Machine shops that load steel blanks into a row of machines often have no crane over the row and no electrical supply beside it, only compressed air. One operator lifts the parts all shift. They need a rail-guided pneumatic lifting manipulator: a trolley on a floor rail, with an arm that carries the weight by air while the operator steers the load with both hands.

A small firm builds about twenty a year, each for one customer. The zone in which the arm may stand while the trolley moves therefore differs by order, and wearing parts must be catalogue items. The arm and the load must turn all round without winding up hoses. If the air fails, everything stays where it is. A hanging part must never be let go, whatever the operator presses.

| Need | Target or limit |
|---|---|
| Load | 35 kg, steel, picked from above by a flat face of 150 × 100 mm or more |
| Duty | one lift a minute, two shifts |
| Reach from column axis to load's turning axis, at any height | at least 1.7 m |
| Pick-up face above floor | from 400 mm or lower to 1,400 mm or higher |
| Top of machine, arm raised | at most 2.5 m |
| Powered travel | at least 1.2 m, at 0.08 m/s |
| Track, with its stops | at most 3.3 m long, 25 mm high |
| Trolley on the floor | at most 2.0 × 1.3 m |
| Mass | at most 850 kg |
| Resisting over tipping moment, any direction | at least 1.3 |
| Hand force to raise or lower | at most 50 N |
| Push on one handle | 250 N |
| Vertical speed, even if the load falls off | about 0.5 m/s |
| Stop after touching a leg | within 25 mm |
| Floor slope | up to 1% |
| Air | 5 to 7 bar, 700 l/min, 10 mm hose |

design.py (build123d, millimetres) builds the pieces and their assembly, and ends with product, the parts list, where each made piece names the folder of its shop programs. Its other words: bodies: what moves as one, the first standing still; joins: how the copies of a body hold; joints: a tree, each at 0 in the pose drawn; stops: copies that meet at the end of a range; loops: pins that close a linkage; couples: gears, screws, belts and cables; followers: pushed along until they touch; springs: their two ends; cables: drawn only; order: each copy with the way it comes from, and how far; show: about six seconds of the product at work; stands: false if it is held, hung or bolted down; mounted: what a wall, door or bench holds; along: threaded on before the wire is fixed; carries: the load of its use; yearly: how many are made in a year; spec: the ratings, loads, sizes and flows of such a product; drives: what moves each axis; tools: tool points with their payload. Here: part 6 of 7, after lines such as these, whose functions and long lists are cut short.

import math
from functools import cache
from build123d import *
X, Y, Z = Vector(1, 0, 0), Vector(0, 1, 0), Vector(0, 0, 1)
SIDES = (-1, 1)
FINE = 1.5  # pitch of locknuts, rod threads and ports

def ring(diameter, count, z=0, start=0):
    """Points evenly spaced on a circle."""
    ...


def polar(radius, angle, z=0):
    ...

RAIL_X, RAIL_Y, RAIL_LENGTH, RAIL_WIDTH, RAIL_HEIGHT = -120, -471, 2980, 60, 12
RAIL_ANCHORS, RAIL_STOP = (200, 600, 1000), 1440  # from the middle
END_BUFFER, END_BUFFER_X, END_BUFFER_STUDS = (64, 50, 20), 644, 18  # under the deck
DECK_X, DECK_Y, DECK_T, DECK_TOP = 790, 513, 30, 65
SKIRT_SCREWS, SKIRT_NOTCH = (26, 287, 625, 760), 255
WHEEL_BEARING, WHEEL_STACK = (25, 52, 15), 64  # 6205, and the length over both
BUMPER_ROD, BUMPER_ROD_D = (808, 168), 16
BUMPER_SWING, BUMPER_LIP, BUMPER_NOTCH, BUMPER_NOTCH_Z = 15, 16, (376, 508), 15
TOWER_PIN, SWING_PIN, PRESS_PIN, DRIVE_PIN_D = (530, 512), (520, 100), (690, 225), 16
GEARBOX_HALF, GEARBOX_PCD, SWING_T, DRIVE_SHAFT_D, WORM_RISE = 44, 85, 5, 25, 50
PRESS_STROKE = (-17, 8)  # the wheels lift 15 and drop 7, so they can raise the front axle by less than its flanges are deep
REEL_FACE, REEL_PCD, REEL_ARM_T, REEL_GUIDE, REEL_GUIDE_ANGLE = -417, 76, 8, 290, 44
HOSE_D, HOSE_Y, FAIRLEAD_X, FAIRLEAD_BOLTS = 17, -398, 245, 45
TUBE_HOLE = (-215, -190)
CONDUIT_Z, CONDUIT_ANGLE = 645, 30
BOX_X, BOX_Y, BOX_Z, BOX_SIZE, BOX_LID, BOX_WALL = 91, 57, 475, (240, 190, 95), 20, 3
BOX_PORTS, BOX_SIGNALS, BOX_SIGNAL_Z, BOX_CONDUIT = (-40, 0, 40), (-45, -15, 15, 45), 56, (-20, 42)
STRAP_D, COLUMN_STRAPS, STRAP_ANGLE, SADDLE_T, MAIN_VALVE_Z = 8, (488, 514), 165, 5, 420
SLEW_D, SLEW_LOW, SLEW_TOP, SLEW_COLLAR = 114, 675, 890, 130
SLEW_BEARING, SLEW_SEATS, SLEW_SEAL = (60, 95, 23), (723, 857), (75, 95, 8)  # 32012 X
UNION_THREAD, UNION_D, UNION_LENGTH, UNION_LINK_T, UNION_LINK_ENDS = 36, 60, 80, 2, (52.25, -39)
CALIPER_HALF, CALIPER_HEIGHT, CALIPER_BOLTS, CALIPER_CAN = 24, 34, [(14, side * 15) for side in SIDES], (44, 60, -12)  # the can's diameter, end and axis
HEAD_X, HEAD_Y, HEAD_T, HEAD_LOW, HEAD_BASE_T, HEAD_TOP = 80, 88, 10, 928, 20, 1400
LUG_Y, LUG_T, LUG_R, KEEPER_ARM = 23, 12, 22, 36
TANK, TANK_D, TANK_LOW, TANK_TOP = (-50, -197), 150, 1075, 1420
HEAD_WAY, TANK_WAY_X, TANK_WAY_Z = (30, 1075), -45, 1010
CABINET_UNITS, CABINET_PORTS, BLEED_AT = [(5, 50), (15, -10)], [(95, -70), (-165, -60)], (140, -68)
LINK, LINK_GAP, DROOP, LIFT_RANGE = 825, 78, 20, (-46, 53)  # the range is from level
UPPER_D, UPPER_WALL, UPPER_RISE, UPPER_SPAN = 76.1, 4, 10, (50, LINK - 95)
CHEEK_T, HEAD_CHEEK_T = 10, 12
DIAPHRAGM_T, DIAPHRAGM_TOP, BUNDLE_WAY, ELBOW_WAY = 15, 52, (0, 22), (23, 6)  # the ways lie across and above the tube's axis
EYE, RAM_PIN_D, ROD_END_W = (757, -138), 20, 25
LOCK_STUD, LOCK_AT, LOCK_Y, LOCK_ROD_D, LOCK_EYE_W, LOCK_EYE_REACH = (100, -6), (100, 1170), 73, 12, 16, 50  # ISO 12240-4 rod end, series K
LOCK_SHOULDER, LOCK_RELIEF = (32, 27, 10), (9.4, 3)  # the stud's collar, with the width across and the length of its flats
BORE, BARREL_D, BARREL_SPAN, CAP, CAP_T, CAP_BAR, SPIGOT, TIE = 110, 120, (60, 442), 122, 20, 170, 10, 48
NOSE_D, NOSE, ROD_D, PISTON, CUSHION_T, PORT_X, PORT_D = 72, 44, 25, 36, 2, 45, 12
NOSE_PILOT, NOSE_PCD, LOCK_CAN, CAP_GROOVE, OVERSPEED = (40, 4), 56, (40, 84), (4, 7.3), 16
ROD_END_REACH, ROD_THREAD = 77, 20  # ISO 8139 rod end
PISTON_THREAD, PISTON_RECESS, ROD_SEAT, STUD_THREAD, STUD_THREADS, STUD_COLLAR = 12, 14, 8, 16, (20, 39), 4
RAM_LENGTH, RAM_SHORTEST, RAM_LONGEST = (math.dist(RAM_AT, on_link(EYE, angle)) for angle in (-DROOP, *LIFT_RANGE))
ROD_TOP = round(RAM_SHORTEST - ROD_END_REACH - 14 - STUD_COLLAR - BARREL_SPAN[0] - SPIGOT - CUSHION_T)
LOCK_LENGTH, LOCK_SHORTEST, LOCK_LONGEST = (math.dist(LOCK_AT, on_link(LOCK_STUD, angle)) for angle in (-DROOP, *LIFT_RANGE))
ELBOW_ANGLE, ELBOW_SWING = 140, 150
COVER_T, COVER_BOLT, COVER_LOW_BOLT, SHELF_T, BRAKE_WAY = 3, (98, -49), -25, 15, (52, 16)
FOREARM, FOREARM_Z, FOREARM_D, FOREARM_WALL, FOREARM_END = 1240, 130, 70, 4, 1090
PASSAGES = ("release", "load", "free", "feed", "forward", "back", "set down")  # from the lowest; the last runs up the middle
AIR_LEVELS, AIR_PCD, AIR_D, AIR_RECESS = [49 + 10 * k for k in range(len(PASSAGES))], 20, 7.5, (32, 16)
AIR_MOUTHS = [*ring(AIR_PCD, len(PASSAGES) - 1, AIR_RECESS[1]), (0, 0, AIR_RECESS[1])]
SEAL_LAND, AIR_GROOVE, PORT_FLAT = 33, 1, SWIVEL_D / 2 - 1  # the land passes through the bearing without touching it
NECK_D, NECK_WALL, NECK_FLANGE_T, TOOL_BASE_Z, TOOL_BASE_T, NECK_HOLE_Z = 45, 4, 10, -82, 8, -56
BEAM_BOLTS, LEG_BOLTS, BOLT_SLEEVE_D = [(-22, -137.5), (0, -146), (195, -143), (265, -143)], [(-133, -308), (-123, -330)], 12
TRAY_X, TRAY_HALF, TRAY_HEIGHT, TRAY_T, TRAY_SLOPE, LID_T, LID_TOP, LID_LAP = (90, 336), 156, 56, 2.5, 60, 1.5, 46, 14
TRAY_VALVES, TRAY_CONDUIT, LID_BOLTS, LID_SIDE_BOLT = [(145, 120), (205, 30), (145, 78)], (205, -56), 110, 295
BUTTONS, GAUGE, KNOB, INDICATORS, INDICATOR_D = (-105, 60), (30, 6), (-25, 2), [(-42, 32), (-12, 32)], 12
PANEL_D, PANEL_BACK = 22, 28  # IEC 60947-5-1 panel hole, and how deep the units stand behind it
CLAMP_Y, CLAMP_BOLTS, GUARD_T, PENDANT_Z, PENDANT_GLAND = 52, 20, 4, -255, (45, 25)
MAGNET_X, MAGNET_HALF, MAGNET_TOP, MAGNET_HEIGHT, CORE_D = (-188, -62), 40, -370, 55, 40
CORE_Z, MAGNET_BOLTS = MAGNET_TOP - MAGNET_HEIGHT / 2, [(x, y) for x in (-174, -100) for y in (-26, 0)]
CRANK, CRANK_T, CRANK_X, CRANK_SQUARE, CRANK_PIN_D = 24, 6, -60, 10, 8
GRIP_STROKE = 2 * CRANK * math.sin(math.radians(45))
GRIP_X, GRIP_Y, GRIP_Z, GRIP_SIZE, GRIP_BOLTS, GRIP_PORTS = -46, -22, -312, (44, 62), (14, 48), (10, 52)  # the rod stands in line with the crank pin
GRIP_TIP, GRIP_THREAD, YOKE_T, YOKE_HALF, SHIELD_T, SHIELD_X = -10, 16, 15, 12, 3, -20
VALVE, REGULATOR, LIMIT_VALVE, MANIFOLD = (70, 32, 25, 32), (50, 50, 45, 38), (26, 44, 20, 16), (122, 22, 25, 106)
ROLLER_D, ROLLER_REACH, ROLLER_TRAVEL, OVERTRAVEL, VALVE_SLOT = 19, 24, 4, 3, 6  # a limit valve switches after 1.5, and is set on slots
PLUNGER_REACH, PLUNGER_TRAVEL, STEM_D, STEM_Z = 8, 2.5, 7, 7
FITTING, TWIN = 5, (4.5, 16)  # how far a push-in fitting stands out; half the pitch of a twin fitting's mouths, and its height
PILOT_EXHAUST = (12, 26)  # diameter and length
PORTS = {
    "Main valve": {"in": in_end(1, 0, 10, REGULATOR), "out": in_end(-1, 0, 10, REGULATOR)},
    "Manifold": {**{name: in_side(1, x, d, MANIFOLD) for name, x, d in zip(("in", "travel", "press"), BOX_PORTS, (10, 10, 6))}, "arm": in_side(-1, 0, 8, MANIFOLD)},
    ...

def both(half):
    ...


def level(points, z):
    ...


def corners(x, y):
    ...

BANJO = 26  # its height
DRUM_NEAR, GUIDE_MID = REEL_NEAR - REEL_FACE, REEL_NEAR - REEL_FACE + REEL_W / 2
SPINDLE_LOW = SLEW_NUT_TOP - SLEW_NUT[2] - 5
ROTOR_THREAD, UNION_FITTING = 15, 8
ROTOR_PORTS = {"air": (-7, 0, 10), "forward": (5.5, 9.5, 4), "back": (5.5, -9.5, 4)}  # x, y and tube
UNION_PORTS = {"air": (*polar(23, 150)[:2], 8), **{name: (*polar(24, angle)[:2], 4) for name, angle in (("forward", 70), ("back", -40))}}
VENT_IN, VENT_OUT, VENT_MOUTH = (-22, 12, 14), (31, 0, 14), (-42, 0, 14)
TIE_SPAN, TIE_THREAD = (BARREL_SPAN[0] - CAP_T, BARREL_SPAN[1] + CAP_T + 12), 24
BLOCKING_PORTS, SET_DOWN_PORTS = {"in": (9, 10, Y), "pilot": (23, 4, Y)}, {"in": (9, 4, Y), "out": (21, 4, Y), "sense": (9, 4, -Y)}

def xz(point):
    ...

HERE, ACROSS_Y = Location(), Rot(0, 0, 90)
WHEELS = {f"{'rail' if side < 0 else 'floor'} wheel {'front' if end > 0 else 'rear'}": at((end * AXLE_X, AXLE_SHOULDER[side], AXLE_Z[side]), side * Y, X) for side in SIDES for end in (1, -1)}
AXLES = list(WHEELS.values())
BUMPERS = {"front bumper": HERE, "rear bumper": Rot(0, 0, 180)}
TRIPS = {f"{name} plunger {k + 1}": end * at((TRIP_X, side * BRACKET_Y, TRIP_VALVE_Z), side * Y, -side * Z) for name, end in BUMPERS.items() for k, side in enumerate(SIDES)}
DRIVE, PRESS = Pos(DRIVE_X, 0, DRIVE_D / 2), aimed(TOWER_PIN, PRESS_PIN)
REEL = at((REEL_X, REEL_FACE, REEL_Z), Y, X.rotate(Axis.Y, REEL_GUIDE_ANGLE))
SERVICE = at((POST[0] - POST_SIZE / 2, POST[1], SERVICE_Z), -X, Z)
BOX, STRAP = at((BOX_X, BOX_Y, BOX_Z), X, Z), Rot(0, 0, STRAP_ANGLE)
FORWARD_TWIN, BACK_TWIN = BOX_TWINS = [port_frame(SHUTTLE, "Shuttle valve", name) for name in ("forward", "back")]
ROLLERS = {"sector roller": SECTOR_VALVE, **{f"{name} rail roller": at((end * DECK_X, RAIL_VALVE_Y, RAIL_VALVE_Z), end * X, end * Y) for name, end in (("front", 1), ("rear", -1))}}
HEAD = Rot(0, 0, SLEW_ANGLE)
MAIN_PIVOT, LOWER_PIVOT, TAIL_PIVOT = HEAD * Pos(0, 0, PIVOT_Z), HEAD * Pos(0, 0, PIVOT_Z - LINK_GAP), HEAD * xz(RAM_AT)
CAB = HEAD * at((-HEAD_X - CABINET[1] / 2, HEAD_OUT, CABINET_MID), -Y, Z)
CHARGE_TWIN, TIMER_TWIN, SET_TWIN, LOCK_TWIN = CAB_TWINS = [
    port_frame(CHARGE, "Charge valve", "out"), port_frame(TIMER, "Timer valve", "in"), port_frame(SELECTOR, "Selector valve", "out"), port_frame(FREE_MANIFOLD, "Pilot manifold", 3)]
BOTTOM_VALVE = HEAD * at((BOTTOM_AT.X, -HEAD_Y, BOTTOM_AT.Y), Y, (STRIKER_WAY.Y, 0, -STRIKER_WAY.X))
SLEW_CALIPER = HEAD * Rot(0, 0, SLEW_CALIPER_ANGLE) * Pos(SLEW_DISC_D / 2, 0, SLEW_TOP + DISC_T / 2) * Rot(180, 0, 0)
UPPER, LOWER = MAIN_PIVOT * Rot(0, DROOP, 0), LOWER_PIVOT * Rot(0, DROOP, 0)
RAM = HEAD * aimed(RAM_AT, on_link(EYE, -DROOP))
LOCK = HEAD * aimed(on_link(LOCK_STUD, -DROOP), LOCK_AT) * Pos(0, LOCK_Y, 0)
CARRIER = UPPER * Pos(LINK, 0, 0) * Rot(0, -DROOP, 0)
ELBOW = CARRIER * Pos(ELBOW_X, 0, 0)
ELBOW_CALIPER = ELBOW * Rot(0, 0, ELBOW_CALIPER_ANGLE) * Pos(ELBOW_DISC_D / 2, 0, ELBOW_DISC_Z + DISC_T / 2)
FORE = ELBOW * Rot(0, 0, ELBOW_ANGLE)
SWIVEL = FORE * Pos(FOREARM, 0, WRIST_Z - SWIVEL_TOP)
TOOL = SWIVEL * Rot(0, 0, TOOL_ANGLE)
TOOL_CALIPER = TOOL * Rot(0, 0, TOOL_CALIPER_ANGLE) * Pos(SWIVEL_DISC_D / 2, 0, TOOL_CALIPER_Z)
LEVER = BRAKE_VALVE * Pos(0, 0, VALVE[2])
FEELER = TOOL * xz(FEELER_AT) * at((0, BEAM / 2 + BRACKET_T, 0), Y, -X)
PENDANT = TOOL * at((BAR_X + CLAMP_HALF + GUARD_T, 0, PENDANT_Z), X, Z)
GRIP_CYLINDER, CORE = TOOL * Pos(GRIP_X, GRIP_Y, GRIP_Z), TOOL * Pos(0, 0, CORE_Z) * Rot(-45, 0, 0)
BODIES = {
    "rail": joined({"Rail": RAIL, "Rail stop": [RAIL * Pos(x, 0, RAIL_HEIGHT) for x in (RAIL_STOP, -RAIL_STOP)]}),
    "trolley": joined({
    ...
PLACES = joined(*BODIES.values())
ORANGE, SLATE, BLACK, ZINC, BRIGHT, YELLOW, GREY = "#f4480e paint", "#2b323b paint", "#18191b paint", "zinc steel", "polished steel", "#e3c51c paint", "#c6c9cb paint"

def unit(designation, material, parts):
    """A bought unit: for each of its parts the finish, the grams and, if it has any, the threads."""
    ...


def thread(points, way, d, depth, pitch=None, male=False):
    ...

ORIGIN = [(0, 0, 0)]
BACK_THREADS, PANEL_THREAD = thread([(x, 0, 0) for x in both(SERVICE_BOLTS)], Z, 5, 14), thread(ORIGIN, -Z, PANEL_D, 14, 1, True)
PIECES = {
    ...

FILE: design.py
    **unit("slit foam pipe padding 70x9", "foam", {"Sleeve": ("#e3c51c plastic", 180)}),
    **unit("push-in fitting M5 for 4 mm tube", "brass", {"Port fitting": ("nickel", 4, thread(ORIGIN, -Z, 5, 4, male=True))}),
    **unit("push-in cartridge for 4 mm tube", "brass", {"Cartridge fitting": ("brass", 3)}),
    **unit("pressure-tight elbow oiler M8, 1 MPa", "brass", {"Oiler": ("nickel", 70, thread(ORIGIN, -Z, 8, 9, male=True)), "Oiler cup": ("#ff7a12 plastic", 25)}),
    **unit("switchable permanent lifting magnet, 150 kg breakaway, with a sensor bore in one pole", "steel", {
        "Magnet": ("#1d1e20 paint", 3500, thread(level(MAGNET_BOLTS, MAGNET_TOP), -Z, 6, 11.5)), "Magnet cover": (YELLOW, 90),
        "Magnet core": ("steel", 640, thread([(CRANK_X + CRANK_T - 0.2, 0, 0)], -X, 6, 14))}),
    **unit("block air cylinder, bore 25, stroke 34, non-rotating rod, with end lock and pneumatic piston sensor", "aluminium", {
        "Grip cylinder": (YELLOW, 240, thread([(0, GRIP_SIZE[0] / 2, z) for z in GRIP_BOLTS], -Y, 5, 8.5)), "Grip sensor": ("#1d1e20 plastic", 15),
        "Grip rod": ("steel", 70, thread([(0, 0, GRIP_TIP)], -Z, 8, GRIP_THREAD, male=True))}),
    **unit("3/2 mushroom stop air valve, normally open, latching, 22 mm panel mount", "PA6", {"Stop button": ("#c8201c plastic", 60, PANEL_THREAD)}),
    **unit("pneumatic pressure indicator, 12 mm panel mount", "PA6", {"Indicator": ("#e4e6e8 plastic", 8, thread(ORIGIN, -Z, INDICATOR_D, 14, 1, True))}),
    **unit("panel nut M12x1", "brass", {"Indicator nut": ("nickel", 3, thread(ORIGIN, Z, INDICATOR_D, 4, 1))}),
    **unit("3/2 push-button air valve, 22 mm panel mount", "PA6", {"Release button": ("#2a2b2e plastic", 45, PANEL_THREAD)}),
    **unit("3/2 push-button air valve with a green cap, 22 mm panel mount", "PA6", {"Grip button": ("#1f7a3d plastic", 45, PANEL_THREAD)}),
    **unit("pressure gauge 50, 0 to 10 bar, panel mount", "steel", {"Gauge": ("chrome", 90, PANEL_THREAD)}),
    **unit("miniature precision air regulator with back flow, 22 mm panel mount", "PA6", {"Load knob": ("#1d1e20 plastic", 70, PANEL_THREAD)}),
    **unit("panel nut M22x1", "brass", {"Panel nut": ("nickel", 10, thread(ORIGIN, Z, PANEL_D, 5, 1))}),
    **unit("rubber handle grip 25x245", "rubber", {"Grip": ("#222324 rubber", 105)}),
    **unit("two-button pneumatic pendant, hold to run", "ABS", {"Pendant": ("#e8e9ea plastic", 220, thread([(x, 0, 0) for x in both(40)], Z, 5, 11)), "Pendant head": ("#8b7345 plastic", 60)}),
}
PIECES["Column flange"]["folder"] = PIECES["Slew flange"]["folder"] = "flange"
PIECES["Guide band"]["flexible"] = True
PIECES["Skirt screw"]["finish"] = PIECES["Bumper screw"]["finish"] = ZINC
PIECES["Rear cap"]["threads"] = thread(level(corners(TIE, TIE), BARREL_SPAN[0]), -Z, 10, CAP_T)
PIECES["Tie rod"]["threads"] = thread([(0, 0, TIE_SPAN[0])], Z, 10, TIE_THREAD, male=True) + thread([(0, 0, TIE_SPAN[1])], -Z, 10, TIE_THREAD, male=True)
PIECES["Piston rod"]["threads"] = thread([(0, 0, PISTON - ROD_SEAT)], Z, PISTON_THREAD, 28) + thread([(0, 0, ROD_TOP)], -Z, STUD_THREAD, 28)
PIECES["Rod stud"]["threads"] = thread([(0, 0, -3.5)], -Z, STUD_THREAD, STUD_THREADS[0], male=True) + thread([(0, 0, STUD_COLLAR + 3)], Z, ROD_THREAD, STUD_THREADS[1], FINE, True)
PIECES["Head cheek"]["threads"] = thread([(LOCK_STUD[0], -HEAD_CHEEK_T / 2, LOCK_STUD[1])], Y, LOCK_ROD_D, HEAD_CHEEK_T)
PIECES["Lock stud"]["threads"] = thread([(0, 0, -LOCK_RELIEF[1])], -Z, LOCK_ROD_D, HEAD_CHEEK_T - LOCK_RELIEF[1], male=True)

# The copies of each piece are numbered body by body.
COPIES, PLACE, BODY = {body: {} for body in BODIES}, {}, {}
for name in PLACES:
    numbers = iter(range(1, len(PLACES[name]) + 1))
    for body, table in BODIES.items():
        for place in table.get(name, []):
            COPIES[body].setdefault(name, []).append(copy := f"{name}-{next(numbers)}")
            PLACE[copy], BODY[copy] = place, body


def each(name, body=None):
    """The copies of a piece, or those on one body."""
    return [name] if name in PLACE else [copy for key, table in COPIES.items() if body in (None, key) for copy in table.get(name, [])]


def spot(frame, x=0, y=0, z=0):
    return [round(v, 4) for v in (frame * Pos(x, y, z)).position]


def heading(frame, way):
    return [round(v, 6) for v in (frame * Pos(*way)).position - frame.position]


def join(how, host, *names, body=None):
    return [[copy, each(host, body)[0], how] for name in names for copy in each(name, body)]


def paired(how, names, hosts):
    return [[copy, host, how] for copy, host in zip(names, hosts)]

def twice(copies):
    return [copy for copy in copies for _ in SIDES]


# Welds are MAG fillets, made before painting; pivot bores are reamed in line and bearing seats are bored afterwards.
JOINS = [
    *join("weld", "Deck", "Deck rib", "Lifting lug", "Rail outer lug", "Rail inner lug", "Floor outer lug", "Floor inner lug"),
    *join("weld", "Reel post", "Post foot", "Reel arm"),
    *join("weld", "Column", "Column foot", "Column flange", "Box bar"), *join("weld", "Box plate", "Box bar"),
    *join("weld", "Slew housing", "Slew flange"), *join("weld", "Slew saddle", "Sector arm"),
    *join("weld", "Head base", "Head near side", "Head far side", "Head back"), *join("weld", "Head back", "Head near side", "Head far side", "Head lug"),
    *paired("weld", each("Pivot boss"), ["Head far side-1", "Head near side-1"]), *paired("weld", each("Cam hanger"), ["Head far side-1", "Head near side-1"]), *join("weld", "Cam ring", "Cam hanger"),
    *join("weld", "Head near side", "Trunnion boss"),
    *join("weld", "Upper tube", "Diaphragm", "Head cheek", "Elbow cheek"), *join("weld", "Diaphragm-1", "Head cheek"), *join("weld", "Diaphragm-2", "Elbow cheek"),
    *join("weld", "Head boss", "Head cheek"), *join("weld", "Elbow boss", "Elbow cheek"), *join("weld", "Lower tube", "Lower boss"),
    *join("weld", "Carrier web", "Carrier side", "Carrier top", "Carrier floor", "Carrier lug"), *join("weld", "Carrier top", "Carrier side", "Elbow housing"),
    *join("weld", "Carrier floor", "Elbow housing", "Carrier side-1"), *join("weld", "Carrier side-2", "Caliper shelf"),
    *paired("weld", each("Elbow pad"), each("Carrier side")), *paired("weld", each("Elbow post"), each("Elbow pad")),
    *join("weld", "Elbow hub", "Forearm tube", "Hub finger"), *join("weld", "Forearm tube", "Forearm tab", "End plate"), *join("weld", "End plate", "Gusset"), *join("weld", "Wrist plate", "Gusset", "Wrist pointer"),
    *join("weld", "Neck", "Neck flange", "Tool base"), *join("weld", "Tool base", "Neck hanger", "Box hanger"), *join("weld", "Beam", "Leg", "Nose plate", "Under plate"),
    *paired("weld", each("Bolt sleeve"), ["Beam-1"] * len(BEAM_BOLTS) + ["Leg-1"] * len(LEG_BOLTS)),
    *paired("press", each("Wheel bearing outer"), twice(each("Rail wheel") + each("Floor wheel")) + ["Swivel housing-1"]), *join("press", "Swivel housing", "Swivel bearing outer"),
    *join("press", "Slew housing", "Slew cup", "Slew seal"), *join("press", "Elbow housing", "Elbow cup", "Elbow seal"), *join("press", "Swivel shaft", "Cartridge fitting"),
    *paired("press", each("Needle bearing"), twice(["Head boss-1", "Elbow boss-1", *each("Lower boss")])),
    *join("press", "Rear cap", "Tail bush"), *join("press", "Front cap", "Rod bush"), *join("press", "Rod lock", "Rod wiper"), *join("press", "Crank", "Crank pin"),
    *join("press", "Elbow hub", "Hub plug"), *join("press", "Wrist plate", "Swivel cap"), *join("press", "Handlebar", "Grip"), *join("glue", "Forearm tube", "Sleeve"),
    *join("press", "Reel post", "Post cap"), *paired("press", each("Small grommet", "upper link"), each("Diaphragm")), *join("glue", "Piston", "Cushion"),
    *paired("press", each("Grommet"), ["Column-1", "Head far side-1", *each("Diaphragm"), "Neck-1", "Tray-1", "Tray-1"]), *paired("press", each("Large grommet"), ["Head back-1", "Cabinet-1"]),
    *join("press", "Cabinet", "Small grommet", "Panel clinch", "Cabinet clinch", body="head"), *join("press", "Carrier side-2", "Small grommet", body="carrier"),
    *join("press", "Tray", "Panel clinch", body="tool"), *join("press", "Hood", "Hood clinch"),
    *join("press", "Travel valve", "Pilot exhaust"), *join("press", "Shuttle valve", "Twin fitting", body="trolley"),
    *paired("press", each("Twin fitting", "head"), ["Charge valve-1", "Timer valve-1", "Selector valve-1", "Pilot manifold-1"]),
    *paired("press", each("Twin fitting", "tool"), ["Gauge-1", *each("Indicator"), "Two-hand valve-1", "Grip valve-1", *twice(each("Brake valve"))]),
    *join("clamp", "Handlebar", "Bar clamp"),
]


def joint(name, kind, on, moves, frame, axis, span=None, **more):
    return {"name": name, "type": kind, "on": on, "moves": moves, "at": spot(frame), "axis": heading(frame, axis), **({"range": [round(end, 2) for end in span]} if span else {}), **more}


def loop(first, second, frame):
    return {"between": [first, second], "at": spot(frame), "axis": heading(frame, Y)}


def stem(name, on, place, pressed):
    """The plunger of a limit valve, which its own spring pushes out."""
    return joint(name, "slide", on, name, place * Pos(0, -LIMIT_VALVE[1] / 2, STEM_Z), Y, (-pressed, ROLLER_TRAVEL + OVERTRAVEL - pressed))


CHOCK = END_BUFFER_X + END_BUFFER[0] / 2 + 8  # from the column to the axis of a rail stop that a buffer meets
TRAVEL = [RAIL_X + side * (RAIL_STOP - CHOCK) for side in SIDES]
STROKE = [round(length - RAM_LENGTH, 2) for length in (RAM_SHORTEST, RAM_LONGEST)]
JOINTS = [
    joint("travel", "slide", "rail", "trolley", Pos(0, RAIL_Y, RAIL_HEIGHT), X, TRAVEL, lifts_off=True),
    *[joint(name, "hinge", "trolley", name, Pos(*spot(axle, z=WHEEL_STACK / 2)), Y) for name, axle in WHEELS.items()],
    *[joint(name, "hinge", "trolley", name, end * xz(BUMPER_ROD), Y, (0, BUMPER_SWING)) for name, end in BUMPERS.items()],
    *[stem(name, "trolley", place, PLUNGER_TRAVEL) for name, place in TRIPS.items()],
    *[stem(name, "trolley", place, ROLLER_TRAVEL) for name, place in ROLLERS.items()],
    stem("bottom plunger", "head", BOTTOM_VALVE, 0), stem("feeler", "tool", FEELER, 0),
    joint("swing arm", "hinge", "trolley", "swing arm", xz(SWING_PIN), -Y),
    joint("press barrel", "hinge", "trolley", "press barrel", PRESS, Y),
    joint("press", "slide", "press barrel", "press rod", PRESS * Pos(0, 0, 230), Z, PRESS_STROKE),
    joint("traction", "hinge", "swing arm", "drive wheels", DRIVE, Y),
    joint("reel", "hinge", "trolley", "drum", REEL * Pos(0, 0, GUIDE_MID), Z),
    joint("slew", "hinge", "trolley", "head", Pos(0, 0, sum(SLEW_SEATS) / 2), Z),
    joint("cylinder", "hinge", "head", "cylinder", RAM, -Y),
    joint("stroke", "slide", "cylinder", "piston", RAM * Pos(0, 0, BARREL_SPAN[1]), Z, STROKE),
    joint("lift", "hinge", "head", "upper link", UPPER, -Y, [angle + DROOP for angle in LIFT_RANGE]),
    joint("level", "hinge", "upper link", "carrier", CARRIER, Y),
    joint("lower link", "hinge", "head", "lower link", LOWER, -Y),
    joint("lock", "hinge", "head", "lock", LOCK * Pos(0, 0, LOCK_LENGTH), Y),
    joint("lock rod", "slide", "lock", "lock rod", LOCK * Pos(0, 0, LOCK_LENGTH), -Z, (LOCK_SHORTEST - LOCK_LENGTH, LOCK_LONGEST - LOCK_LENGTH)),
    joint("elbow", "hinge", "carrier", "forearm", ELBOW, Z, [side * ELBOW_SWING - ELBOW_ANGLE for side in SIDES]),
    joint("swivel", "hinge", "forearm", "tool", SWIVEL * Pos(0, 0, AIR_LEVELS[2]), Z),
    joint("brake lever", "hinge", "tool", "brake lever", LEVER, X, (0, 20), holds_by=["Brake valve-1", "Brake lever-1"]),
    joint("grip", "slide", "tool", "grip rod", GRIP_CYLINDER, -Z, (0, GRIP_STROKE)),
    joint("core", "hinge", "tool", "core", CORE * Pos(sum(MAGNET_X) / 2, 0, 0), X),
]


def put(*names, way=None, frame=HERE, travel=120, body=None, **more):
    """One step for each piece and direction; without a way, each copy comes along its own z axis."""
    steps = []
    for name in names:
        ways = {}
        for copy in [name] if name[0] == "@" else each(name, body):
            ways.setdefault(tuple(heading(frame, way) if way else heading(PLACE[copy], Z)), []).append(copy)
        steps += [{"put": copies, "from": list(key), "travel": travel, **more} for key, copies in ways.items()]
    return steps


def singly(copies, **how):
    return [step for copy in copies for step in put(copy, **how)]


def together(*names, way=None, frame=HERE, travel=120, body=None):
    """The parts of one bought unit."""
    copies = [copy for name in names for copy in each(name, body)]
    return [{"put": copies, "from": heading(frame, way) if way else heading(PLACE[copies[0]], Z), "travel": travel}]


def sideways(name, frame, body=None, travel=120):
    """A left and a right copy, each from its own side."""
    return [step for copy, side in zip(each(name, body), SIDES) for step in put(copy, way=side * Y, frame=frame, travel=travel)]


def group(name, *steps):
    """Built aside; the first copy is laid down, and the others come to it."""
    first, *rest = [step for part in steps for step in part]
    return [{"group": name, "steps": [{"put": first["put"]}, *rest]}]


def fed(copies, out, aside):
    """Pieces under an overhang: each is drawn out along its axis, then taken aside."""
    return [{"put": [copy], "path": [heading(PLACE[copy], Z * out), heading(HERE, aside * 160)]} for copy in copies]


def opened(*names):
    return [{"put": [copy], "in_place": "opened"} for name in names for copy in each(name)]


def pinned(pin_name, frame, slot):
    """One pivot: washers, shims and keeper come in along slot, the pin from the far side, and the screws along their axes."""
    def there(*names):
        spots = {copy: (frame.inverse() * PLACE[copy]).position for name in names for copy in each(name)}
        return [copy for copy, point in spots.items() if math.hypot(point.X, point.Z) < KEEPER_ARM + 1]

    steps = singly(there("Shim pack", "Thrust washer"), way=slot, frame=HEAD) + singly(there(pin_name), way=-Y, frame=HEAD, travel=300)
    return steps + singly(there("End washer", "Keeper"), way=slot, frame=HEAD) + singly(there("End screw", "Keeper screw"), travel=22)


def wheel_group(k, name):
    axle, inner, outer = AXLES[k], each("Wheel bearing inner")[2 * k:2 * k + 2], each("Wheel bearing outer", name)
    parts = [copy for piece in ("Rail wheel", "Floor wheel", "Floor tyre") for copy in each(piece, name)]
    return group(name, together(*parts), together(inner[0], outer[0], way=-Z, frame=axle), put(f"Wheel spacer-{k + 1}"), together(inner[1], outer[1]))


def bumper_steps(k, name):
    end, two = BUMPERS[name], slice(2 * k, 2 * k + 2)
    steps = put(f"Bumper bracket-{k + 1}", f"Mirrored bracket-{k + 1}", way=Z, travel=300) + singly(each("Trip stop")[two], travel=30) + put("Bumper rod", body=name, way=-Y, travel=1100)
    steps += sideways("Trip lever", end, name, 260) + put("Trip set screw", "Spring anchor", body=name, travel=20)
    return steps + [step for valve, plunger in zip(each("Bumper valve")[two], each("Plunger")[two]) for step in together(valve, plunger)]


def needle_steps(body):
    return [step for copy in each("Needle bearing", body) for step in put(copy, way=-Z, frame=PLACE[copy], travel=40)]


def caliper_steps(body, frame):
    return together("Caliper", "Caliper piston", way=X, frame=frame, body=body)


ORDER = [
    *group("deck", put("Deck"), put("Deck rib", "Lifting lug", "Rail outer lug", "Rail inner lug", "Floor outer lug", "Floor inner lug", way=Z, travel=200)),
    *group("post", put("Post foot"), put("Reel post"), put("Reel arm", way=Y), put("Post cap")),
    *group("column", put("Column foot"), put("Column", "Column flange"), put("Box bar", "Box plate", way=X), put("Grommet", body="trolley")),
    *group("slew unit", put("Slew housing"), put("Slew flange", way=-Z), together("Slew cup-1", "Slew cone-1"), put("Slew seal", "Slew disc"), put("Disc screw", body="trolley"), put("Slew spindle", travel=260),
           together("Slew cup-2", "Slew cone-2"), put("Slew nut"), together("Union body", "Union rotor", way=-Z), put("Union link", way=-Z), put("Union screw")),
    *group("sector bracket", put("Slew saddle"), put("Sector arm", way=X), together("Roller valve-1", "Roller-1"), singly(each("Limit screw")[:2])),
    *group("head", put("Head base"), put("Head back", way=Z), put("Head lug", way=X, frame=HEAD), put("Head near side", way=Y, frame=HEAD), put("Head far side", way=-Y, frame=HEAD),
           put("Pivot boss", "Trunnion boss"), sideways("Cam hanger", HEAD), put("Cam ring", way=-Z), put("Grommet-2", "Large grommet-1", travel=30)),
    *group("upper link", put("Upper tube"), put("Diaphragm-1", way=-X, frame=UPPER), put("Diaphragm-2"), sideways("Head cheek", UPPER), sideways("Elbow cheek", UPPER), put("Head boss", "Elbow boss", travel=220),
           needle_steps("upper link"), fed(each("Grommet", "upper link") + each("Small grommet", "upper link"), 6.5, Vector(heading(UPPER, Z))),
           put("Striker nut", "Striker", "Lock stud", travel=50), put("Lock eye", way=Y, frame=UPPER), put("Wide washer", "Pivot screw", body="upper link", travel=30)),
    *group("lower link", put("Lower tube"), put("Lower boss"), needle_steps("lower link")),
    *group("carrier", put("Carrier web"), put("Carrier lug", way=-X, frame=CARRIER), put("Carrier floor", way=X, frame=CARRIER), put("Elbow housing", "Carrier top", way=Z, travel=160),
           sideways("Carrier side", CARRIER), sideways("Elbow pad", CARRIER), sideways("Elbow post", CARRIER), put("Caliper shelf", way=Y, frame=CARRIER),
           together("Elbow cup-1", "Elbow cone-1"), put("Elbow seal"), put("Small grommet", body="carrier", travel=15)),
    *group("forearm", put("Elbow hub"), put("Hub finger", way=-X, frame=FORE), put("Forearm tube", way=X, frame=FORE), put("Forearm tab", way=-Z), put("End plate", "Gusset", way=X, frame=FORE),
           put("Wrist plate", "Wrist pointer", way=Z), put("Elbow disc", way=-Z, travel=200), put("Hub screw", travel=20), opened("Sleeve")),
    *group("beam", put("Beam"), put("Leg", way=-Z), put("Bolt sleeve", travel=60), put("Under plate", way=-Z), put("Nose plate", way=X)),
    *group("tool frame", put("Tool base"), put("Neck hanger", "Box hanger", way=-Z), put("Neck", "Neck flange", way=Z), put("Grommet-5")),
    *group("cabinet", put("Cabinet"), put("Panel clinch", "Cabinet clinch", "Small grommet", "Bleed silencer", "Bleed nut", body="head", travel=30)),
    *group("hood", put("Hood"), put("Hood clinch", travel=20)),
    *group("tray", put("Tray"), put("Panel clinch", body="tool", travel=20), put("Grommet-6", "Grommet-7", travel=20)),
    *group("front cap", put("Front cap"), put("Rod bush", way=-Z, frame=RAM), put("Rod lock", "Rod wiper", "Lock screw", "Breather", "Quick exhaust", "Lock silencer")),
    *group("piston", put("Piston"), opened("Piston seal", "Guide band"), put("Cushion-1", way=-Z, frame=RAM), put("Cushion-2", "Piston rod", "Bonded seal", "Piston screw", "Rod stud")),
    *group("cylinder", put("Rear cap"), put("Tail bush"), opened("Cap O-ring"), put("Overspeed valve", "Blocking valve", "Set-down valve", "Barrel"),
           put("@piston", "@front cap", way=Z, frame=RAM, travel=340), put("Tie rod", travel=480),
           put("Tie nut", travel=30), put("Rod nut", "Rod end", way=Z, frame=RAM)),
    *group("swivel", put("Swivel housing"), opened("Swivel O-ring"), together("Swivel bearing outer", "Swivel bearing inner", way=-Z), put("Swivel disc", way=-Z), put("Disc screw", body="forearm"),
           put("Swivel shaft", way=-Z, travel=160), together("Wheel bearing outer-9", "Wheel bearing inner-9"), put("Swivel nut", "Cartridge fitting", "Port fitting", "Port seal", "Tool regulator"), together("Oiler", "Oiler cup")),
    *group("drive", together("Gearmotor", "Drive shaft"), sideways("Swing plate", HERE, travel=180), put("Gearbox screw", travel=30), put("Drive key", way=X),
           together("Drive wheel-1", "Drive tyre-1", way=-Y), together("Drive wheel-2", "Drive tyre-2", way=Y), put("End washer", "End screw", body="drive wheels", travel=30),
           together("Press cylinder", "Press rod", way=-Z, frame=PRESS), put("Press spacer", body="swing arm", way=X), put("Press pin", travel=200), put("Pin clip", body="swing arm", way=Z, travel=40),
           put("Press check", "Press tee", travel=20)),
    *group("lock rod", put("Lock rod"), put("Stroke nut-1", way=-Z, frame=LOCK), put("Lock guide", "Stroke nut-2", "Stroke nut-3", way=Z, frame=LOCK, travel=260)),
    *group("lid", put("Lid"), put("Gauge", "Load knob", "Stop button", "Indicator", "Indicator nut", *each("Panel nut")[3:], *each("Twin fitting", "tool")[:3], travel=50)),
    *group("hand guard", put("Hand guard"), together("Pendant", "Pendant head"), put("Unit screw", body="tool")),
    *[step for k, name in enumerate(WHEELS) for step in wheel_group(k, name)],
    *group("chassis", put("@deck", way=Z), put("Axle", travel=400), *[put(f"@{name}", way=Z, frame=axle, travel=150) for name, axle in WHEELS.items()], put("End washer", "End screw", body="trolley", travel=30),
           put("End buffer", way=-Z), put("Buffer nut", "Spring anchor", body="trolley", travel=20)),
    {"put": ["Rail-1"]}, *put("Rail stop"),
    *put("@chassis", way=Z, travel=300),
    *put("@drive", way=Z, travel=300), *put("Tower plate", "Near tower plate", way=Z, travel=300), *put("Tower screw", travel=30),
    *put("Swing spacer", way=-X), *put("Press spacer", body="trolley", way=Z), *put("Tower pin", way=-Y, travel=138), *put("Pin clip", body="trolley", way=Z, travel=40),
    *put("Travel valve", "Silencer", "Pilot exhaust", "Press regulator", "Press valve", *each("Valve screw")[:4], *each("Regulator screw")[:2], travel=60),
    *together("Roller valve-2", "Roller-2"), *together("Roller valve-3", "Roller-3"), *put("Stop nut", "Bumper stop", body="trolley"),
    *[step for k, name in enumerate(BUMPERS) for step in bumper_steps(k, name)], *singly(each("Limit screw", "trolley")[2:], travel=40),
    *[step for spring, side in zip(each("Bumper spring"), (-1, 1, 1, -1)) for step in put(spring, way=side * Y, travel=40)],
    *put("Skirt-1", "Notched skirt", way=-Y), *put("Skirt-2", "Skirt-3", way=Y), *put("Skirt screw", travel=30),
    *[step for name, end in BUMPERS.items() for step in put("Bumper", body=name, way=X, frame=end)], *put("Bumper screw", travel=30),
    *put("@post", "Fairlead", way=Z), *put("Deck screw", travel=30), *together("Filter regulator", "Filter bowl"), *put("Post screw", travel=60),
    *put("Column shim", "@column", way=Z), *put("Foot washer", "Foot screw", travel=70),
    *put("Column strap", way=-Y, travel=190, turn={"at": [0, 0, 0], "axis": [0, 0, 1], "angle": 90 - STRAP_ANGLE}), *put("Column saddle", way=X, frame=STRAP, travel=40), *put("Main valve", *each("Regulator screw")[2:4], travel=60),
    {"put": ["Reel frame-1", *each("Guide plate"), "Reel drum-1", "Hose coil-1"], "path": [[0, 10, 0], [0, 0, 480]]}, *put("Reel screw", travel=30), *together("Reel swivel", "Swivel collet", way=-Y),
    *put("Valve box", "Valve plate", "Box screw"), *put("Cut-off valve", "Shuttle valve", "Manifold"), *singly(each("Valve screw", "trolley")[4:]), *put("Twin fitting", body="trolley"), *put("Valve box lid", "Box lid screw"),
    *put("@slew unit", way=Z, travel=200), *put("Flange bolt", travel=200), *singly(each("Flange nut"), travel=20), *put("Slew strap", way=-X, travel=160), *put("@sector bracket", way=X, travel=60), *put("Strap nut", travel=20),
    *put("@head", way=Z, travel=200), *put("Spindle screw", "Spare peg", travel=60), *caliper_steps("head", SLEW_CALIPER), *put("Caliper bracket", way=Y, frame=HEAD),
    *put("Bracket screw", travel=30), *put("Caliper screw", body="head", travel=30),
    *put("@cabinet", way=-X, frame=HEAD), *put("Cabinet screw"), *put("Large grommet-2", travel=30), *put("Cabinet plate"),
    *together("Bottom valve", "Bottom plunger", travel=30), *put("Sensor screw", body="head", travel=30),
    *put("@lock rod", way=-Y, frame=HEAD, travel=40), *put("End washer", "End screw", body="lock", travel=30),
    *put("@cylinder", way=Z, frame=RAM, travel=200), *pinned("Tail pin", TAIL_PIVOT, Z),
    *put("@lower link", way=X, frame=LOWER, travel=200), *pinned("Lower pin", LOWER_PIVOT, Z),
    *put("@upper link", way=-Z, frame=LOCK, travel=300), *pinned("Main pin", MAIN_PIVOT, Z),  # the lock rod is turned in its guide, into the eye
    *put("Eye spacer", way=-Z), *pinned("Eye pin", UPPER * xz(EYE), -Z),
    *put("@carrier", way=X, frame=HEAD, travel=200), *pinned("Carrier pin", CARRIER, -X), *pinned("Lower pin", CARRIER * Pos(0, 0, -LINK_GAP), -Z),
    *together("Fine filter", "Fine filter bowl"), *together("Start valve", "Start knob"), *put("Service screw"),
    *put("Non-return valve", "Timer valve", "Selector valve", "Tank manifold", "Pilot manifold", "Live tee", "Charge valve", "Proving valve", "Creep valve", body="head"),
    *put("Balance regulator", "Relay", "Regulator screw", "Valve screw", "Twin fitting", body="head"),
    *put("Cabinet door", way=Z, frame=CAB, travel=30),
    *put("Panel screw", body="head", travel=20), *put("Tank", way=-Y, frame=HEAD), *put("Tank screw", "Safety valve", travel=30),
    *put("@forearm", way=Z, travel=200), *together("Elbow cup-2", "Elbow cone-2"), *put("Elbow nut", "Hub plug"), *caliper_steps("carrier", ELBOW_CALIPER), *put("Shelf screw", travel=40),
    *put("Elbow cover", way=X, frame=CARRIER, travel=180), *put("Wide washer", "Cover screw", "Nose screw", "Cover post screw", body="carrier", travel=30), *put("Elbow buffer", "Buffer screw", travel=60),
    *put("@swivel", way=-Z), *put("Wrist screw", "Swivel cap"), *put("@hood", way=Z), *put("Hood screw"),
    *put("@tool frame", way=-Z), *put("Tool screw"), *together("Tool caliper", "Tool caliper piston", way=X, frame=TOOL_CALIPER), *put("Caliper screw", body="tool"),
    *put("@beam", way=-Z), *put("Gripper bracket", way=Y), *singly(each("Beam shim")[::-1], way=-X, frame=TOOL), *put("Beam bolt", travel=80), *put("Beam nut", travel=30),
    *together("Magnet", "Magnet cover", "Magnet core", way=-Z), *put("Magnet screw", travel=30), *put("Crank", way=X), *put("Crank pin"), *put("Wide washer", "Pivot screw", body="core"),
    *group("grip cylinder", together("Grip cylinder", "Grip sensor", "Grip rod"), put("Yoke nut", "Yoke", way=-Z)),
    *put("@grip cylinder", "Grip block", "Gripper guard", way=X), *put("Grip cylinder screw"), *together("Feeler valve", "Feeler", way=Z, travel=70), *put("Limit screw", body="tool", travel=40),
    *put("@tray", way=X, frame=TOOL, travel=300), *put("Tray plate", "Tray screw", "Tool manifold", "Two-hand valve", "Pilot manifold-2", *each("Valve screw", "tool")[:6], each("Twin fitting", "tool")[3]),
    *put("Release button", "Grip button", *each("Panel nut")[:3], travel=35),
    *put("@lid", way=Z), *put("Panel screw", body="tool", travel=20),
    *put("Grip valve", "Delay valve"), *together("Brake valve", "Brake lever"), *singly(each("Valve screw", "tool")[6:] + each("Twin fitting", "tool")[4:], travel=40),
    *put("Bar saddle", way=X), *singly(each("Saddle screw"), travel=30), *put("Handlebar", "Bar clamp", "@hand guard", way=X), *put("Clamp screw", "Wide washer", "Guard screw", body="tool"), *put("Grip", way=-Z, travel=260),
]


def via(body, frame, *points):
    return [(body, (frame * Pos(*point)).position) for point in points]


def tubing(d, *legs, bend=12, finish="black plastic"):
    """An air tube along the points of its legs; each corner takes the widest radius that fits, up to bend diameters."""
    bodies, points = zip(*[stop for leg in legs for stop in leg])
    runs = [b - a for a, b in zip(points, points[1:])]
    ways = [run.normalized() for run in runs]
    turns = [0, *[math.tan(math.radians(a.get_angle(b)) / 2) for a, b in zip(ways, ways[1:])], 0]
    room = [run.length / max(a + b, 1e-6) for run, a, b in zip(runs, turns, turns[1:])]
    through = [(bodies[0], points[0], ways[0])]
    for k in range(1, len(runs)):
        radius, before, after = min(room[k - 1], room[k], bend * d), ways[k - 1], ways[k]
        crown = [(points[k] + (after - before).normalized() * radius * (math.hypot(1, turns[k]) - 1), (before + after).normalized())] if turns[k] > 0.8 else []
        through += [(bodies[k], *stop) for stop in [(points[k] - before * radius * turns[k], before), *crown, (points[k] + after * radius * turns[k], after)]]
    through.append((bodies[-1], points[-1], ways[-1]))
    through = [stop for stop, after in zip(through, through[1:]) if (stop[1] - after[1]).length > 1] + through[-1:]
    return {"d": d, "finish": finish, "through": [[body, [round(v, 2) for v in point], [round(v, 3) for v in way]] for body, point, way in through]}


def out_of(name, point, way, reach):
    """Out of a piece, from a point of it."""
    copy = each(name)[0]
    return via(BODY[copy], PLACE[copy], point, Vector(point) + way * reach)


def port(name, which, reach):
    """Out of a port of a valve."""
    point, way, _ = PORTS[name.rstrip("-0123456789")][which]
    return out_of(name, Vector(point) + way * FITTING, way, reach)


def limit(name, side, reach):
    """Out of a limit valve."""
    return out_of(name, (6 * side, LIMIT_VALVE[1] / 2 + 8, LIMIT_VALVE[2] / 2), Y, reach)


def banjo(name, ports, which, reach):
    """Out of a valve on the lift cylinder."""
    z, _, way = ports[which]
    return out_of(name, way * 16 + Z * z, way, reach)


def twin(frame, side, reach, body="tool"):
    return via(body, frame, *[(side * TWIN[0], 0, TWIN[1] + out) for out in (0, reach)])


def pilot(k, reach):
    """Out of a quick exhaust on the travel valve."""
    return out_of(f"Pilot exhaust-{k}", (0, 0, PILOT_EXHAUST[1]), Z, reach)


def panel(place, y, reach):
    """Out of the back of a button or knob."""
    return via("tool", place, (0, y, -PANEL_BACK), (0, y, -PANEL_BACK - reach))


def can(name, reach):
    """Out of a caliper's can."""
    return out_of(name, (CALIPER_CAN[1] + FITTING, 0, CALIPER_CAN[2]), X, reach)


def deck(*points):
    return via("trolley", HERE, *[(*point, DECK_TOP + 3)[:3] for point in points])


def signal(k, high, low):
    """Down through a small hole in the grey box."""
    return via("trolley", BOX, *[(z - BOX_Z, BOX_SIGNALS[k], BOX_SIGNAL_Z) for z in (high, low)])


def from_riser(name, reach):
    """Down from the column's conduit, into the grey box."""
    y, z = RISER[name]
    return via("trolley", BOX, *[(RISER_START - out, BOX_CONDUIT[0] + y, BOX_CONDUIT[1] + z) for out in (0, reach)])


def to_union(name, reach, aside, drop):
    """From the conduit's end inside the column, round the union's body, and up into its port."""
    (y, z), (x, across, _) = RISER[name], UNION_PORTS[name]
    low = SLEW_LOW - UNION_LENGTH - UNION_FITTING
    inward = [(RISER_END, -y, CONDUIT_Z + z), (RISER_END - reach, -y, CONDUIT_Z + z), (RISER_END - reach, aside, low - drop)]
    return via("trolley", Rot(0, 0, CONDUIT_ANGLE), *inward) + deck((x, across, low - drop), (x, across, low))


def from_rotor(name, high):
    """Up the spindle."""
    return via("head", HEAD, *[(*ROTOR_PORTS[name][:2], z) for z in (SPINDLE_LOW + ROTOR_THREAD + UNION_FITTING, high)])


def head_way(name, inside, outside):
    """From the cabinet into the head, each tube at its own spot in the grommets."""
    y, z, _ = THROUGH_HEAD[name]
    return via("head", HEAD, *[(x - HEAD_X, HEAD_WAY[0] + y, HEAD_WAY[1] + z) for x in (-inside, outside)])


def tail(passage, reach):
    """One of the bundle's tubes, where its sleeve ends in the head."""
    x, y, _ = BUNDLE[passage]
    return via("head", HEAD, *[(BUNDLE_END[0] + x, y, BUNDLE_END[1] - out) for out in (0, reach)])


def from_forearm(passage, reach):
    """The same tube, where the sleeve ends at the wrist."""
    y, z, _ = BUNDLE[passage]
    return via("forearm", FORE, *[(FOREARM_END - 30 + out, y, FOREARM_Z + z) for out in (0, reach)])


def into_swivel(passage, reach):
    return via("forearm", SWIVEL, *[(-PORT_FLAT - 14 - out, 0, AIR_LEVELS[PASSAGES.index(passage)]) for out in (reach, 0)])


def from_swivel(passage, reach):
    """Down the neck from a passage of the swivel, and into the control box."""
    x, y, z = AIR_MOUTHS[PASSAGES.index(passage)]
    return via("tool", TOOL, (x, y, z - 3), (x, y, -12), *[(along, y / 2, NECK_HOLE_Z + x / 2) for along in (x - 3, TRAY_X[0] + reach)])


def to_conduit(name, reach, end=0):
    """Into the upper or the lower end of the tool's conduit."""
    x, z, _ = DOWN_TOOL[name]
    return via("tool", TOOL, *[(TRAY_CONDUIT[0] + x, CONDUIT_Y + out, CONDUIT_ENDS[end] + z * SIDES[end]) for out in (reach, 0)])


def from_pendant(k, reach):
    x, y, _ = polar(3, 120 * k)
    return via("tool", PENDANT, *[(PENDANT_GLAND[0] + x, PENDANT_GLAND[1] + y, -12 - out) for out in (0, reach)])


def spread(diameter, *names):
    """The spots of tubes that lie round one in the middle, which is the last."""
    return dict(zip(names, [*ring(diameter, len(names) - 1), (0, 0, 0)]))


FREE, RUN = each("Pilot manifold")
NO_LOAD, LOAD_LIMIT = each("Balance regulator")
SECTOR, FRONT_ROLLER, REAR_ROLLER = each("Roller valve")
MOTOR_PORT_Z, BUNDLE_END, CONDUIT_Y, CONDUIT_ENDS = WORM_RISE + 49, (-52, 1190), -135, (TRAY_CONDUIT[1], -162)
RISER_START, RISER_END, RISER = 108, 66, {"air": (0, -2.5), "forward": (0, 4.5), "back": (-4.5, 2.5)}
BUNDLE, DOWN_TOOL = spread(8.4, *PASSAGES), spread(11.6, "feed", "on", "held", "free", "forward", "back", "run", "set down", "off")
THROUGH_HEAD = {"tank": (-5, 0, 0), "lift": (5, 0, 0), **dict(zip(("lock", "sense", "elbow", "free", "load", "feed", "release", "set down", "blocking"), ring(29, 9)))}

# The only supply is air at 5 to 7 bar, 600 l/min at the peak
#   Main line, 10 mm: blue hose, reel, filter-regulator, main valve, manifold in the grey box.
#   Travel motor, 200 l/min: cut-off valve, travel valve, 10 mm. In its centre the travel valve vents both motor lines, so the spring brake
#     closes. Each pendant button pilots one end of it through the rail valve and both bumper valves of the end that leads, so the trolley
#     can back off; a quick exhaust drops that pilot on the spot. Either button also opens the cut-off valve, through shuttle and sector valve.
#   Press cylinder: regulator, press valve, 6 mm. The press check keeps the wheels down without air, until the tee's pilot opens it.
#   Arm: union, fine filter, start valve, live tee, non-return valve, tank manifold, tank with its safety valve.
#   Lift cylinder, 390 l/min: relay, creep valve, 10 mm, blocking valve, overspeed valve, which holds a steady run to 0.48 m/s loaded, but 0.64 empty. The selector
#     pilots the relay with the no-load pressure, 3.1 bar, or, if higher, the load knob's, which a second regulator limits to 4.6 bar.
#   Run: the tool's feed, through the stop button. It supplies the grip and release buttons, the brake lever and the pendant. The stop vents
#     it: the motor loses its air, every brake closes, and nothing can switch the magnet.
#   Free: run, through the brake lever. It opens the tool's caliper and, from 4.8 bar, the charge valve, whose air comes from ahead of the
#     non-return valve. That air opens the blocking valve, and the cylinder fills while the rod lock still holds the arm.
#   Proof: the proving valve compares the cylinder's own pressure with the relay's pilot, and starts the timer only when it is no more than
#     0.15 bar short. A second later the timer opens the rod lock and the other calipers, and holds itself on through the proving valve's
#     third port. All shut by their springs when free or the supply is gone, and every restart needs the proof again.
#   Grip: the grip button sets the bistable grip valve, which no lost pilot can undo. Its air reaches the load knob only through the piston
#     sensor (magnet on) and the feeler (part on the poles), so the load stays balanced for as long as it hangs on the magnet.
#   Release: both release buttons, held. The creep valve shuts the relay off and bleeds the cylinder, so a hanging load sinks at 0.1 m/s
#     with its pressure still under it, and stops when a button is let go. The same air resets the grip valve through the delay valve.
#   Set down: the delay valve opens after a second of air from the rod lock's own line, so never with the lock shut. That air passes the
#     set-down valve once the cylinder is 0.2 bar below the no-load pressure, and the bottom valve unless the arm lies on its stop.
# A sleeve with several tubes in it is one cable, and the tubes start at its ends
CABLES = [
    tubing(HOSE_D, via("rail", HERE, (1535, HOSE_Y, HOSE_D / 2)), deck((FAIRLEAD_X + 100, HOSE_Y, HOSE_D / 2), (FAIRLEAD_X + 40, HOSE_Y, 100), (FAIRLEAD_X - 40, HOSE_Y + 8, 125)),
           via("trolley", REEL, (REEL_GUIDE + 45, -4, 66), (REEL_GUIDE - 25, 2, 80), (160, 151, 86)), finish="#1659b5 plastic"),
    tubing(10, via("trolley", REEL, (-37, 0, -31), (-120, 0, -35)), via("trolley", SERVICE, (-45, -140, 20), (50, -185, 27), (75, -105, 27), (0, -75, 27), (0, -35, 27))),
    tubing(10, via("trolley", SERVICE, (0, 35, 27), (0, 68, 27)), deck((-232, -377, 400), (-130, -385, 290), (-110, -530, 240), (-190, -545, 70), (-250, -580, 28), (-SKIRT_NOTCH, -470, 28),
           (TUBE_HOLE[0], -340, 26), (*TUBE_HOLE, 24), (*TUBE_HOLE, 330)), port("Main valve", "in", 65)[::-1], bend=6),
    tubing(10, port("Main valve", "out", 145), deck((0, 150, 280)), port("Manifold", "in", 224)[::-1]),
    tubing(10, port("Manifold", "travel", 1)[:1], port("Cut-off valve", "in", 1)[:1]),
    tubing(10, port("Cut-off valve", "out", 160), deck((280, 10, 250), (420, -130, 325)), port("Travel valve", "in", 50)[::-1]),
    *[tubing(10, port("Travel valve", which, 55 + 8 * side), deck((430 - 12 * side, -90, 406 + 8 * side), (420 - 12 * side, 12 * side, 300)),
             out_of("Gearmotor", (-180, 12 * side, MOTOR_PORT_Z), Z, 70)[::-1]) for side, which in zip(SIDES, ("first", "second"))],
    tubing(6, port("Manifold", "press", 240), deck((280, -20, 235), (450, -135, 260), (555, -135, 265)), port("Press regulator", "in", 25)[::-1]),
    tubing(6, port("Press regulator", "out", 35), port("Press valve", "in", 90)[::-1]),
    tubing(6, port("Press valve", "down", 55), deck((440, -40, 320)), out_of("Press check", (0, 0, BANJO), Z, 70)[::-1]),
    tubing(6, port("Press valve", "up", 65), deck((440, -10, 200)), out_of("Press tee", (0, 0, BANJO), Z, 110)[::-1]),
    tubing(4, out_of("Press tee", (14, 0, 13), X, 1)[:1], out_of("Press check", (14, 0, 13), X, 1)[:1]),
    # The travel's pilots
    tubing(4, from_riser("forward", 16), via("trolley", BOX, (85, -15, 78)), twin(FORWARD_TWIN, -1, 23, "trolley")[::-1]),
    tubing(4, from_riser("back", 12), via("trolley", BOX, (92, -22, 84)), twin(BACK_TWIN, -1, 25, "trolley")[::-1]),
    tubing(4, port("Shuttle valve", "out", 17), signal(3, 480, 300), deck((70, -58, 310), (70, -58, 660)), limit(SECTOR, -1, 80)[::-1]),
    tubing(4, limit(SECTOR, 1, 70), deck((60, -70, 670), (60, -70, 280)), signal(2, 400, 280)[::-1], via("trolley", BOX, (-60, 10, 68)), port("Cut-off valve", "pilot", 28)[::-1]),
    tubing(4, twin(FORWARD_TWIN, 1, 18, "trolley"), signal(1, 480, 190), deck((236, -37), (328, -337), (638, -406), (740, -440, 115)), limit(FRONT_ROLLER, -1, 28)[::-1]),
    tubing(4, limit(FRONT_ROLLER, 1, 30), deck((740, -400, 120), (650, -370, 140)), limit("Bumper valve-1", -1, 50)[::-1]),
    tubing(4, limit("Bumper valve-1", 1, 70), deck((600, -320), (405, -314), (395, 313), (600, 320)), limit("Bumper valve-2", -1, 70)[::-1]),
    tubing(4, limit("Bumper valve-2", 1, 60), deck((610, 330), (385, 320), (385, -30), (410, -76, 330)), pilot(1, 20)[::-1]),
    tubing(4, twin(BACK_TWIN, 1, 28, "trolley"), signal(0, 480, 170), deck((215, 120), (215, 330), (100, 450), (-100, 450), (-330, 340), (-600, 330)), limit("Bumper valve-3", -1, 70)[::-1]),
    tubing(4, limit("Bumper valve-3", 1, 60), deck((-610, 290), (-610, -290)), limit("Bumper valve-4", -1, 60)[::-1]),

    tubing(4, limit("Bumper valve-4", 1, 50), deck((-650, -370, 140), (-740, -400, 120)), limit(REAR_ROLLER, -1, 34)[::-1]),
    tubing(4, limit(REAR_ROLLER, 1, 28), deck((-740, -440, 115), (-640, -400), (-330, -310), (200, -300), (330, -290, 80), (420, -150, 80), (520, -130, 250), (620, -125, 335)),
           pilot(2, 24)[::-1]),
    # Up the column: the arm's air and the two pilots, in a conduit
    tubing(16, via("trolley", BOX, (RISER_START, *BOX_CONDUIT), (CONDUIT_Z - BOX_Z, *BOX_CONDUIT)), deck(polar(RISER_END, CONDUIT_ANGLE, CONDUIT_Z)), bend=3.1),
    tubing(8, port("Manifold", "arm", 15), from_riser("air", 15)[::-1]),
    tubing(8, to_union("air", 26, 10, 35)),
    tubing(4, to_union("forward", 14, 0, 18)),
    tubing(4, to_union("back", 16, 0, 22)),
    # Head and cabinet
    tubing(10, from_rotor("air", 1010), via("head", HEAD, (-15, 70, 1050), (-20, 165, 1050), (-300, 165, 1060)), out_of("Fine filter", (0, -35, 27), -Y, 60)[::-1]),
    tubing(8, out_of("Start valve", (58, 0, 24), X, 67), via("head", CAB, (168, -58, -98), (*CABINET_PORTS[0], -88), (*CABINET_PORTS[0], 100)), port("Live tee", "in", 62)[::-1]),
    tubing(8, port("Live tee", "check", 40), port("Non-return valve", "in", 40)[::-1]),
    tubing(8, port("Non-return valve", "out", 30), port("Tank manifold", "in", 30)[::-1]),
    tubing(8, port("Tank manifold", "tank", 45), head_way("tank", 30, 50), via("head", HEAD, (TANK_WAY_X, -20, TANK_WAY_Z), (*TANK, TANK_WAY_Z), (*TANK, TANK_LOW - 14))),
    tubing(8, port("Tank manifold", "relay", 68), port("Relay", "in", 48)[::-1]),
    tubing(10, port("Relay", "out", 45), port("Creep valve", "in", 65)[::-1]),
    tubing(4, port("Creep valve", "bleed", 28), out_of("Bleed silencer", (0, 0, -PANEL_BACK), -Z, 40)[::-1], bend=5),
    tubing(10, port("Creep valve", "out", 55), via("head", CAB, (-75, 15, 115), (-125, 0, 80)), head_way("lift", 60, 50), via("head", HEAD, (-27, 80, 1025), (-50, 60, 978)),
           banjo("Blocking valve", BLOCKING_PORTS, "in", 120)[::-1]),
    tubing(4, port("Tank manifold", "no load", 55), port(NO_LOAD, "in", 35)[::-1]),
    tubing(4, port(NO_LOAD, "out", 30), port("Selector valve", "no load", 50)[::-1]),
    tubing(4, port(LOAD_LIMIT, "out", 22), port("Selector valve", "load", 42)[::-1]),
    tubing(4, twin(SET_TWIN, -1, 29, "head"), port("Relay", "pilot", 25)[::-1]),
    tubing(4, twin(SET_TWIN, 1, 24, "head"), port("Proving valve", "set", 40)[::-1]),
    tubing(4, port("Proving valve", "sense", 75), via("head", CAB, (-100, 0, 75)), head_way("sense", 35, 30), via("head", HEAD, (-20, 70, 1125)), banjo("Set-down valve", SET_DOWN_PORTS, "sense", 55)[::-1]),
    tubing(4, port("Live tee", "charge", 30), port("Charge valve", "in", 30)[::-1]),
    tubing(4, twin(CHARGE_TWIN, 1, 55, "head"), twin(TIMER_TWIN, -1, 50, "head")[::-1]),
    tubing(4, twin(TIMER_TWIN, 1, 30, "head"), port("Proving valve", "in", 50)[::-1]),
    tubing(4, port("Proving valve", "out", 20), port("Timer valve", "pilot", 20)[::-1]),
    tubing(4, port(FREE, 1, 40), port("Proving valve", "hold", 60)[::-1]),
    tubing(4, port("Timer valve", "out", 26), port(FREE, "in", 26)[::-1]),
    # The blocking valve's pilot hangs in a slack loop beside the lift tube, so that it follows the cylinder's whole swing
    tubing(4, twin(CHARGE_TWIN, -1, 20, "head"), head_way("blocking", 35, 40), via("head", HEAD, (-25, 70, 1000)), banjo("Blocking valve", BLOCKING_PORTS, "pilot", 110)[::-1]),
    tubing(4, port(FREE, 2, 18), via("head", CAB, (*CABINET_PORTS[1], 45), (*CABINET_PORTS[1], -45)), can("Caliper-1", 35)[::-1]),
    tubing(4, twin(LOCK_TWIN, 1, 35, "head"), via("head", CAB, (-90, -10, 60)), head_way("lock", 40, 35), via("cylinder", RAM, (70, 50, 0), (65, 50, 80), (45, 57, 120), (45, 57, 395)),
           out_of("Quick exhaust", VENT_IN, Y, 30)[::-1]),
    tubing(4, out_of("Quick exhaust", VENT_OUT, X, 14), via("cylinder", RAM, (42, 25, 492)), out_of("Rod lock", (LOCK_CAN[0] / 2 + FITTING, 12 - LOCK_CAN[1], NOSE / 2), X, 18)[::-1]),
    tubing(4, port(FREE, 4, 30), via("head", CAB, (-110, -10, 85)), head_way("elbow", 40, 28), via("head", HEAD, (-52, 14, 1100), (-52, 14, 1402)),
           via("upper link", UPPER, (6, 20, 32), *[(x, ELBOW_WAY[0], UPPER_RISE + ELBOW_WAY[1] + 2) for x in (28, LINK - 60)], (LINK - 25, 26, 32)),
           via("carrier", CARRIER, (20, 28, 30), (BRAKE_WAY[0], 32, BRAKE_WAY[1]), (BRAKE_WAY[0], 90, BRAKE_WAY[1]), (0, 150, 52)), can("Caliper-2", 30)[::-1]),
    tubing(4, twin(LOCK_TWIN, -1, 20, "head"), head_way("set down", 35, 40), via("head", HEAD, (-15, -55, 1095), (20, -72, 1130)), banjo("Set-down valve", SET_DOWN_PORTS, "in", 45)[::-1]),
    tubing(4, banjo("Set-down valve", SET_DOWN_PORTS, "out", 50), via("head", HEAD, (0, -78, 1185)), limit("Bottom valve", 1, 25)[::-1]),
    # The bundle, from the head to the end of the forearm: one tube for each passage of the swivel
    tubing(4, limit("Bottom valve", -1, 50), via("head", HEAD, (-45, -70, 1075)), tail("set down", 110)[::-1]),
    tubing(4, port("Tank manifold", "feed", 36), head_way("feed", 50, 25), tail("feed", 100)[::-1]),
    tubing(4, port(LOAD_LIMIT, "in", 25), via("head", CAB, (-95, 10, 100)), head_way("load", 40, 33), tail("load", 95)[::-1]),
    tubing(4, port("Charge valve", "pilot", 12), head_way("free", 20, 30), tail("free", 80)[::-1]),
    tubing(4, port("Creep valve", "pilot", 25), via("head", CAB, (-25, -10, 92)), head_way("release", 10, 18), tail("release", 140)[::-1]),
    *[tubing(4, from_rotor(name, 975), via("head", HEAD, (0, y, 1030)), tail(name, 125)[::-1]) for name, y in (("forward", -20), ("back", -30))],
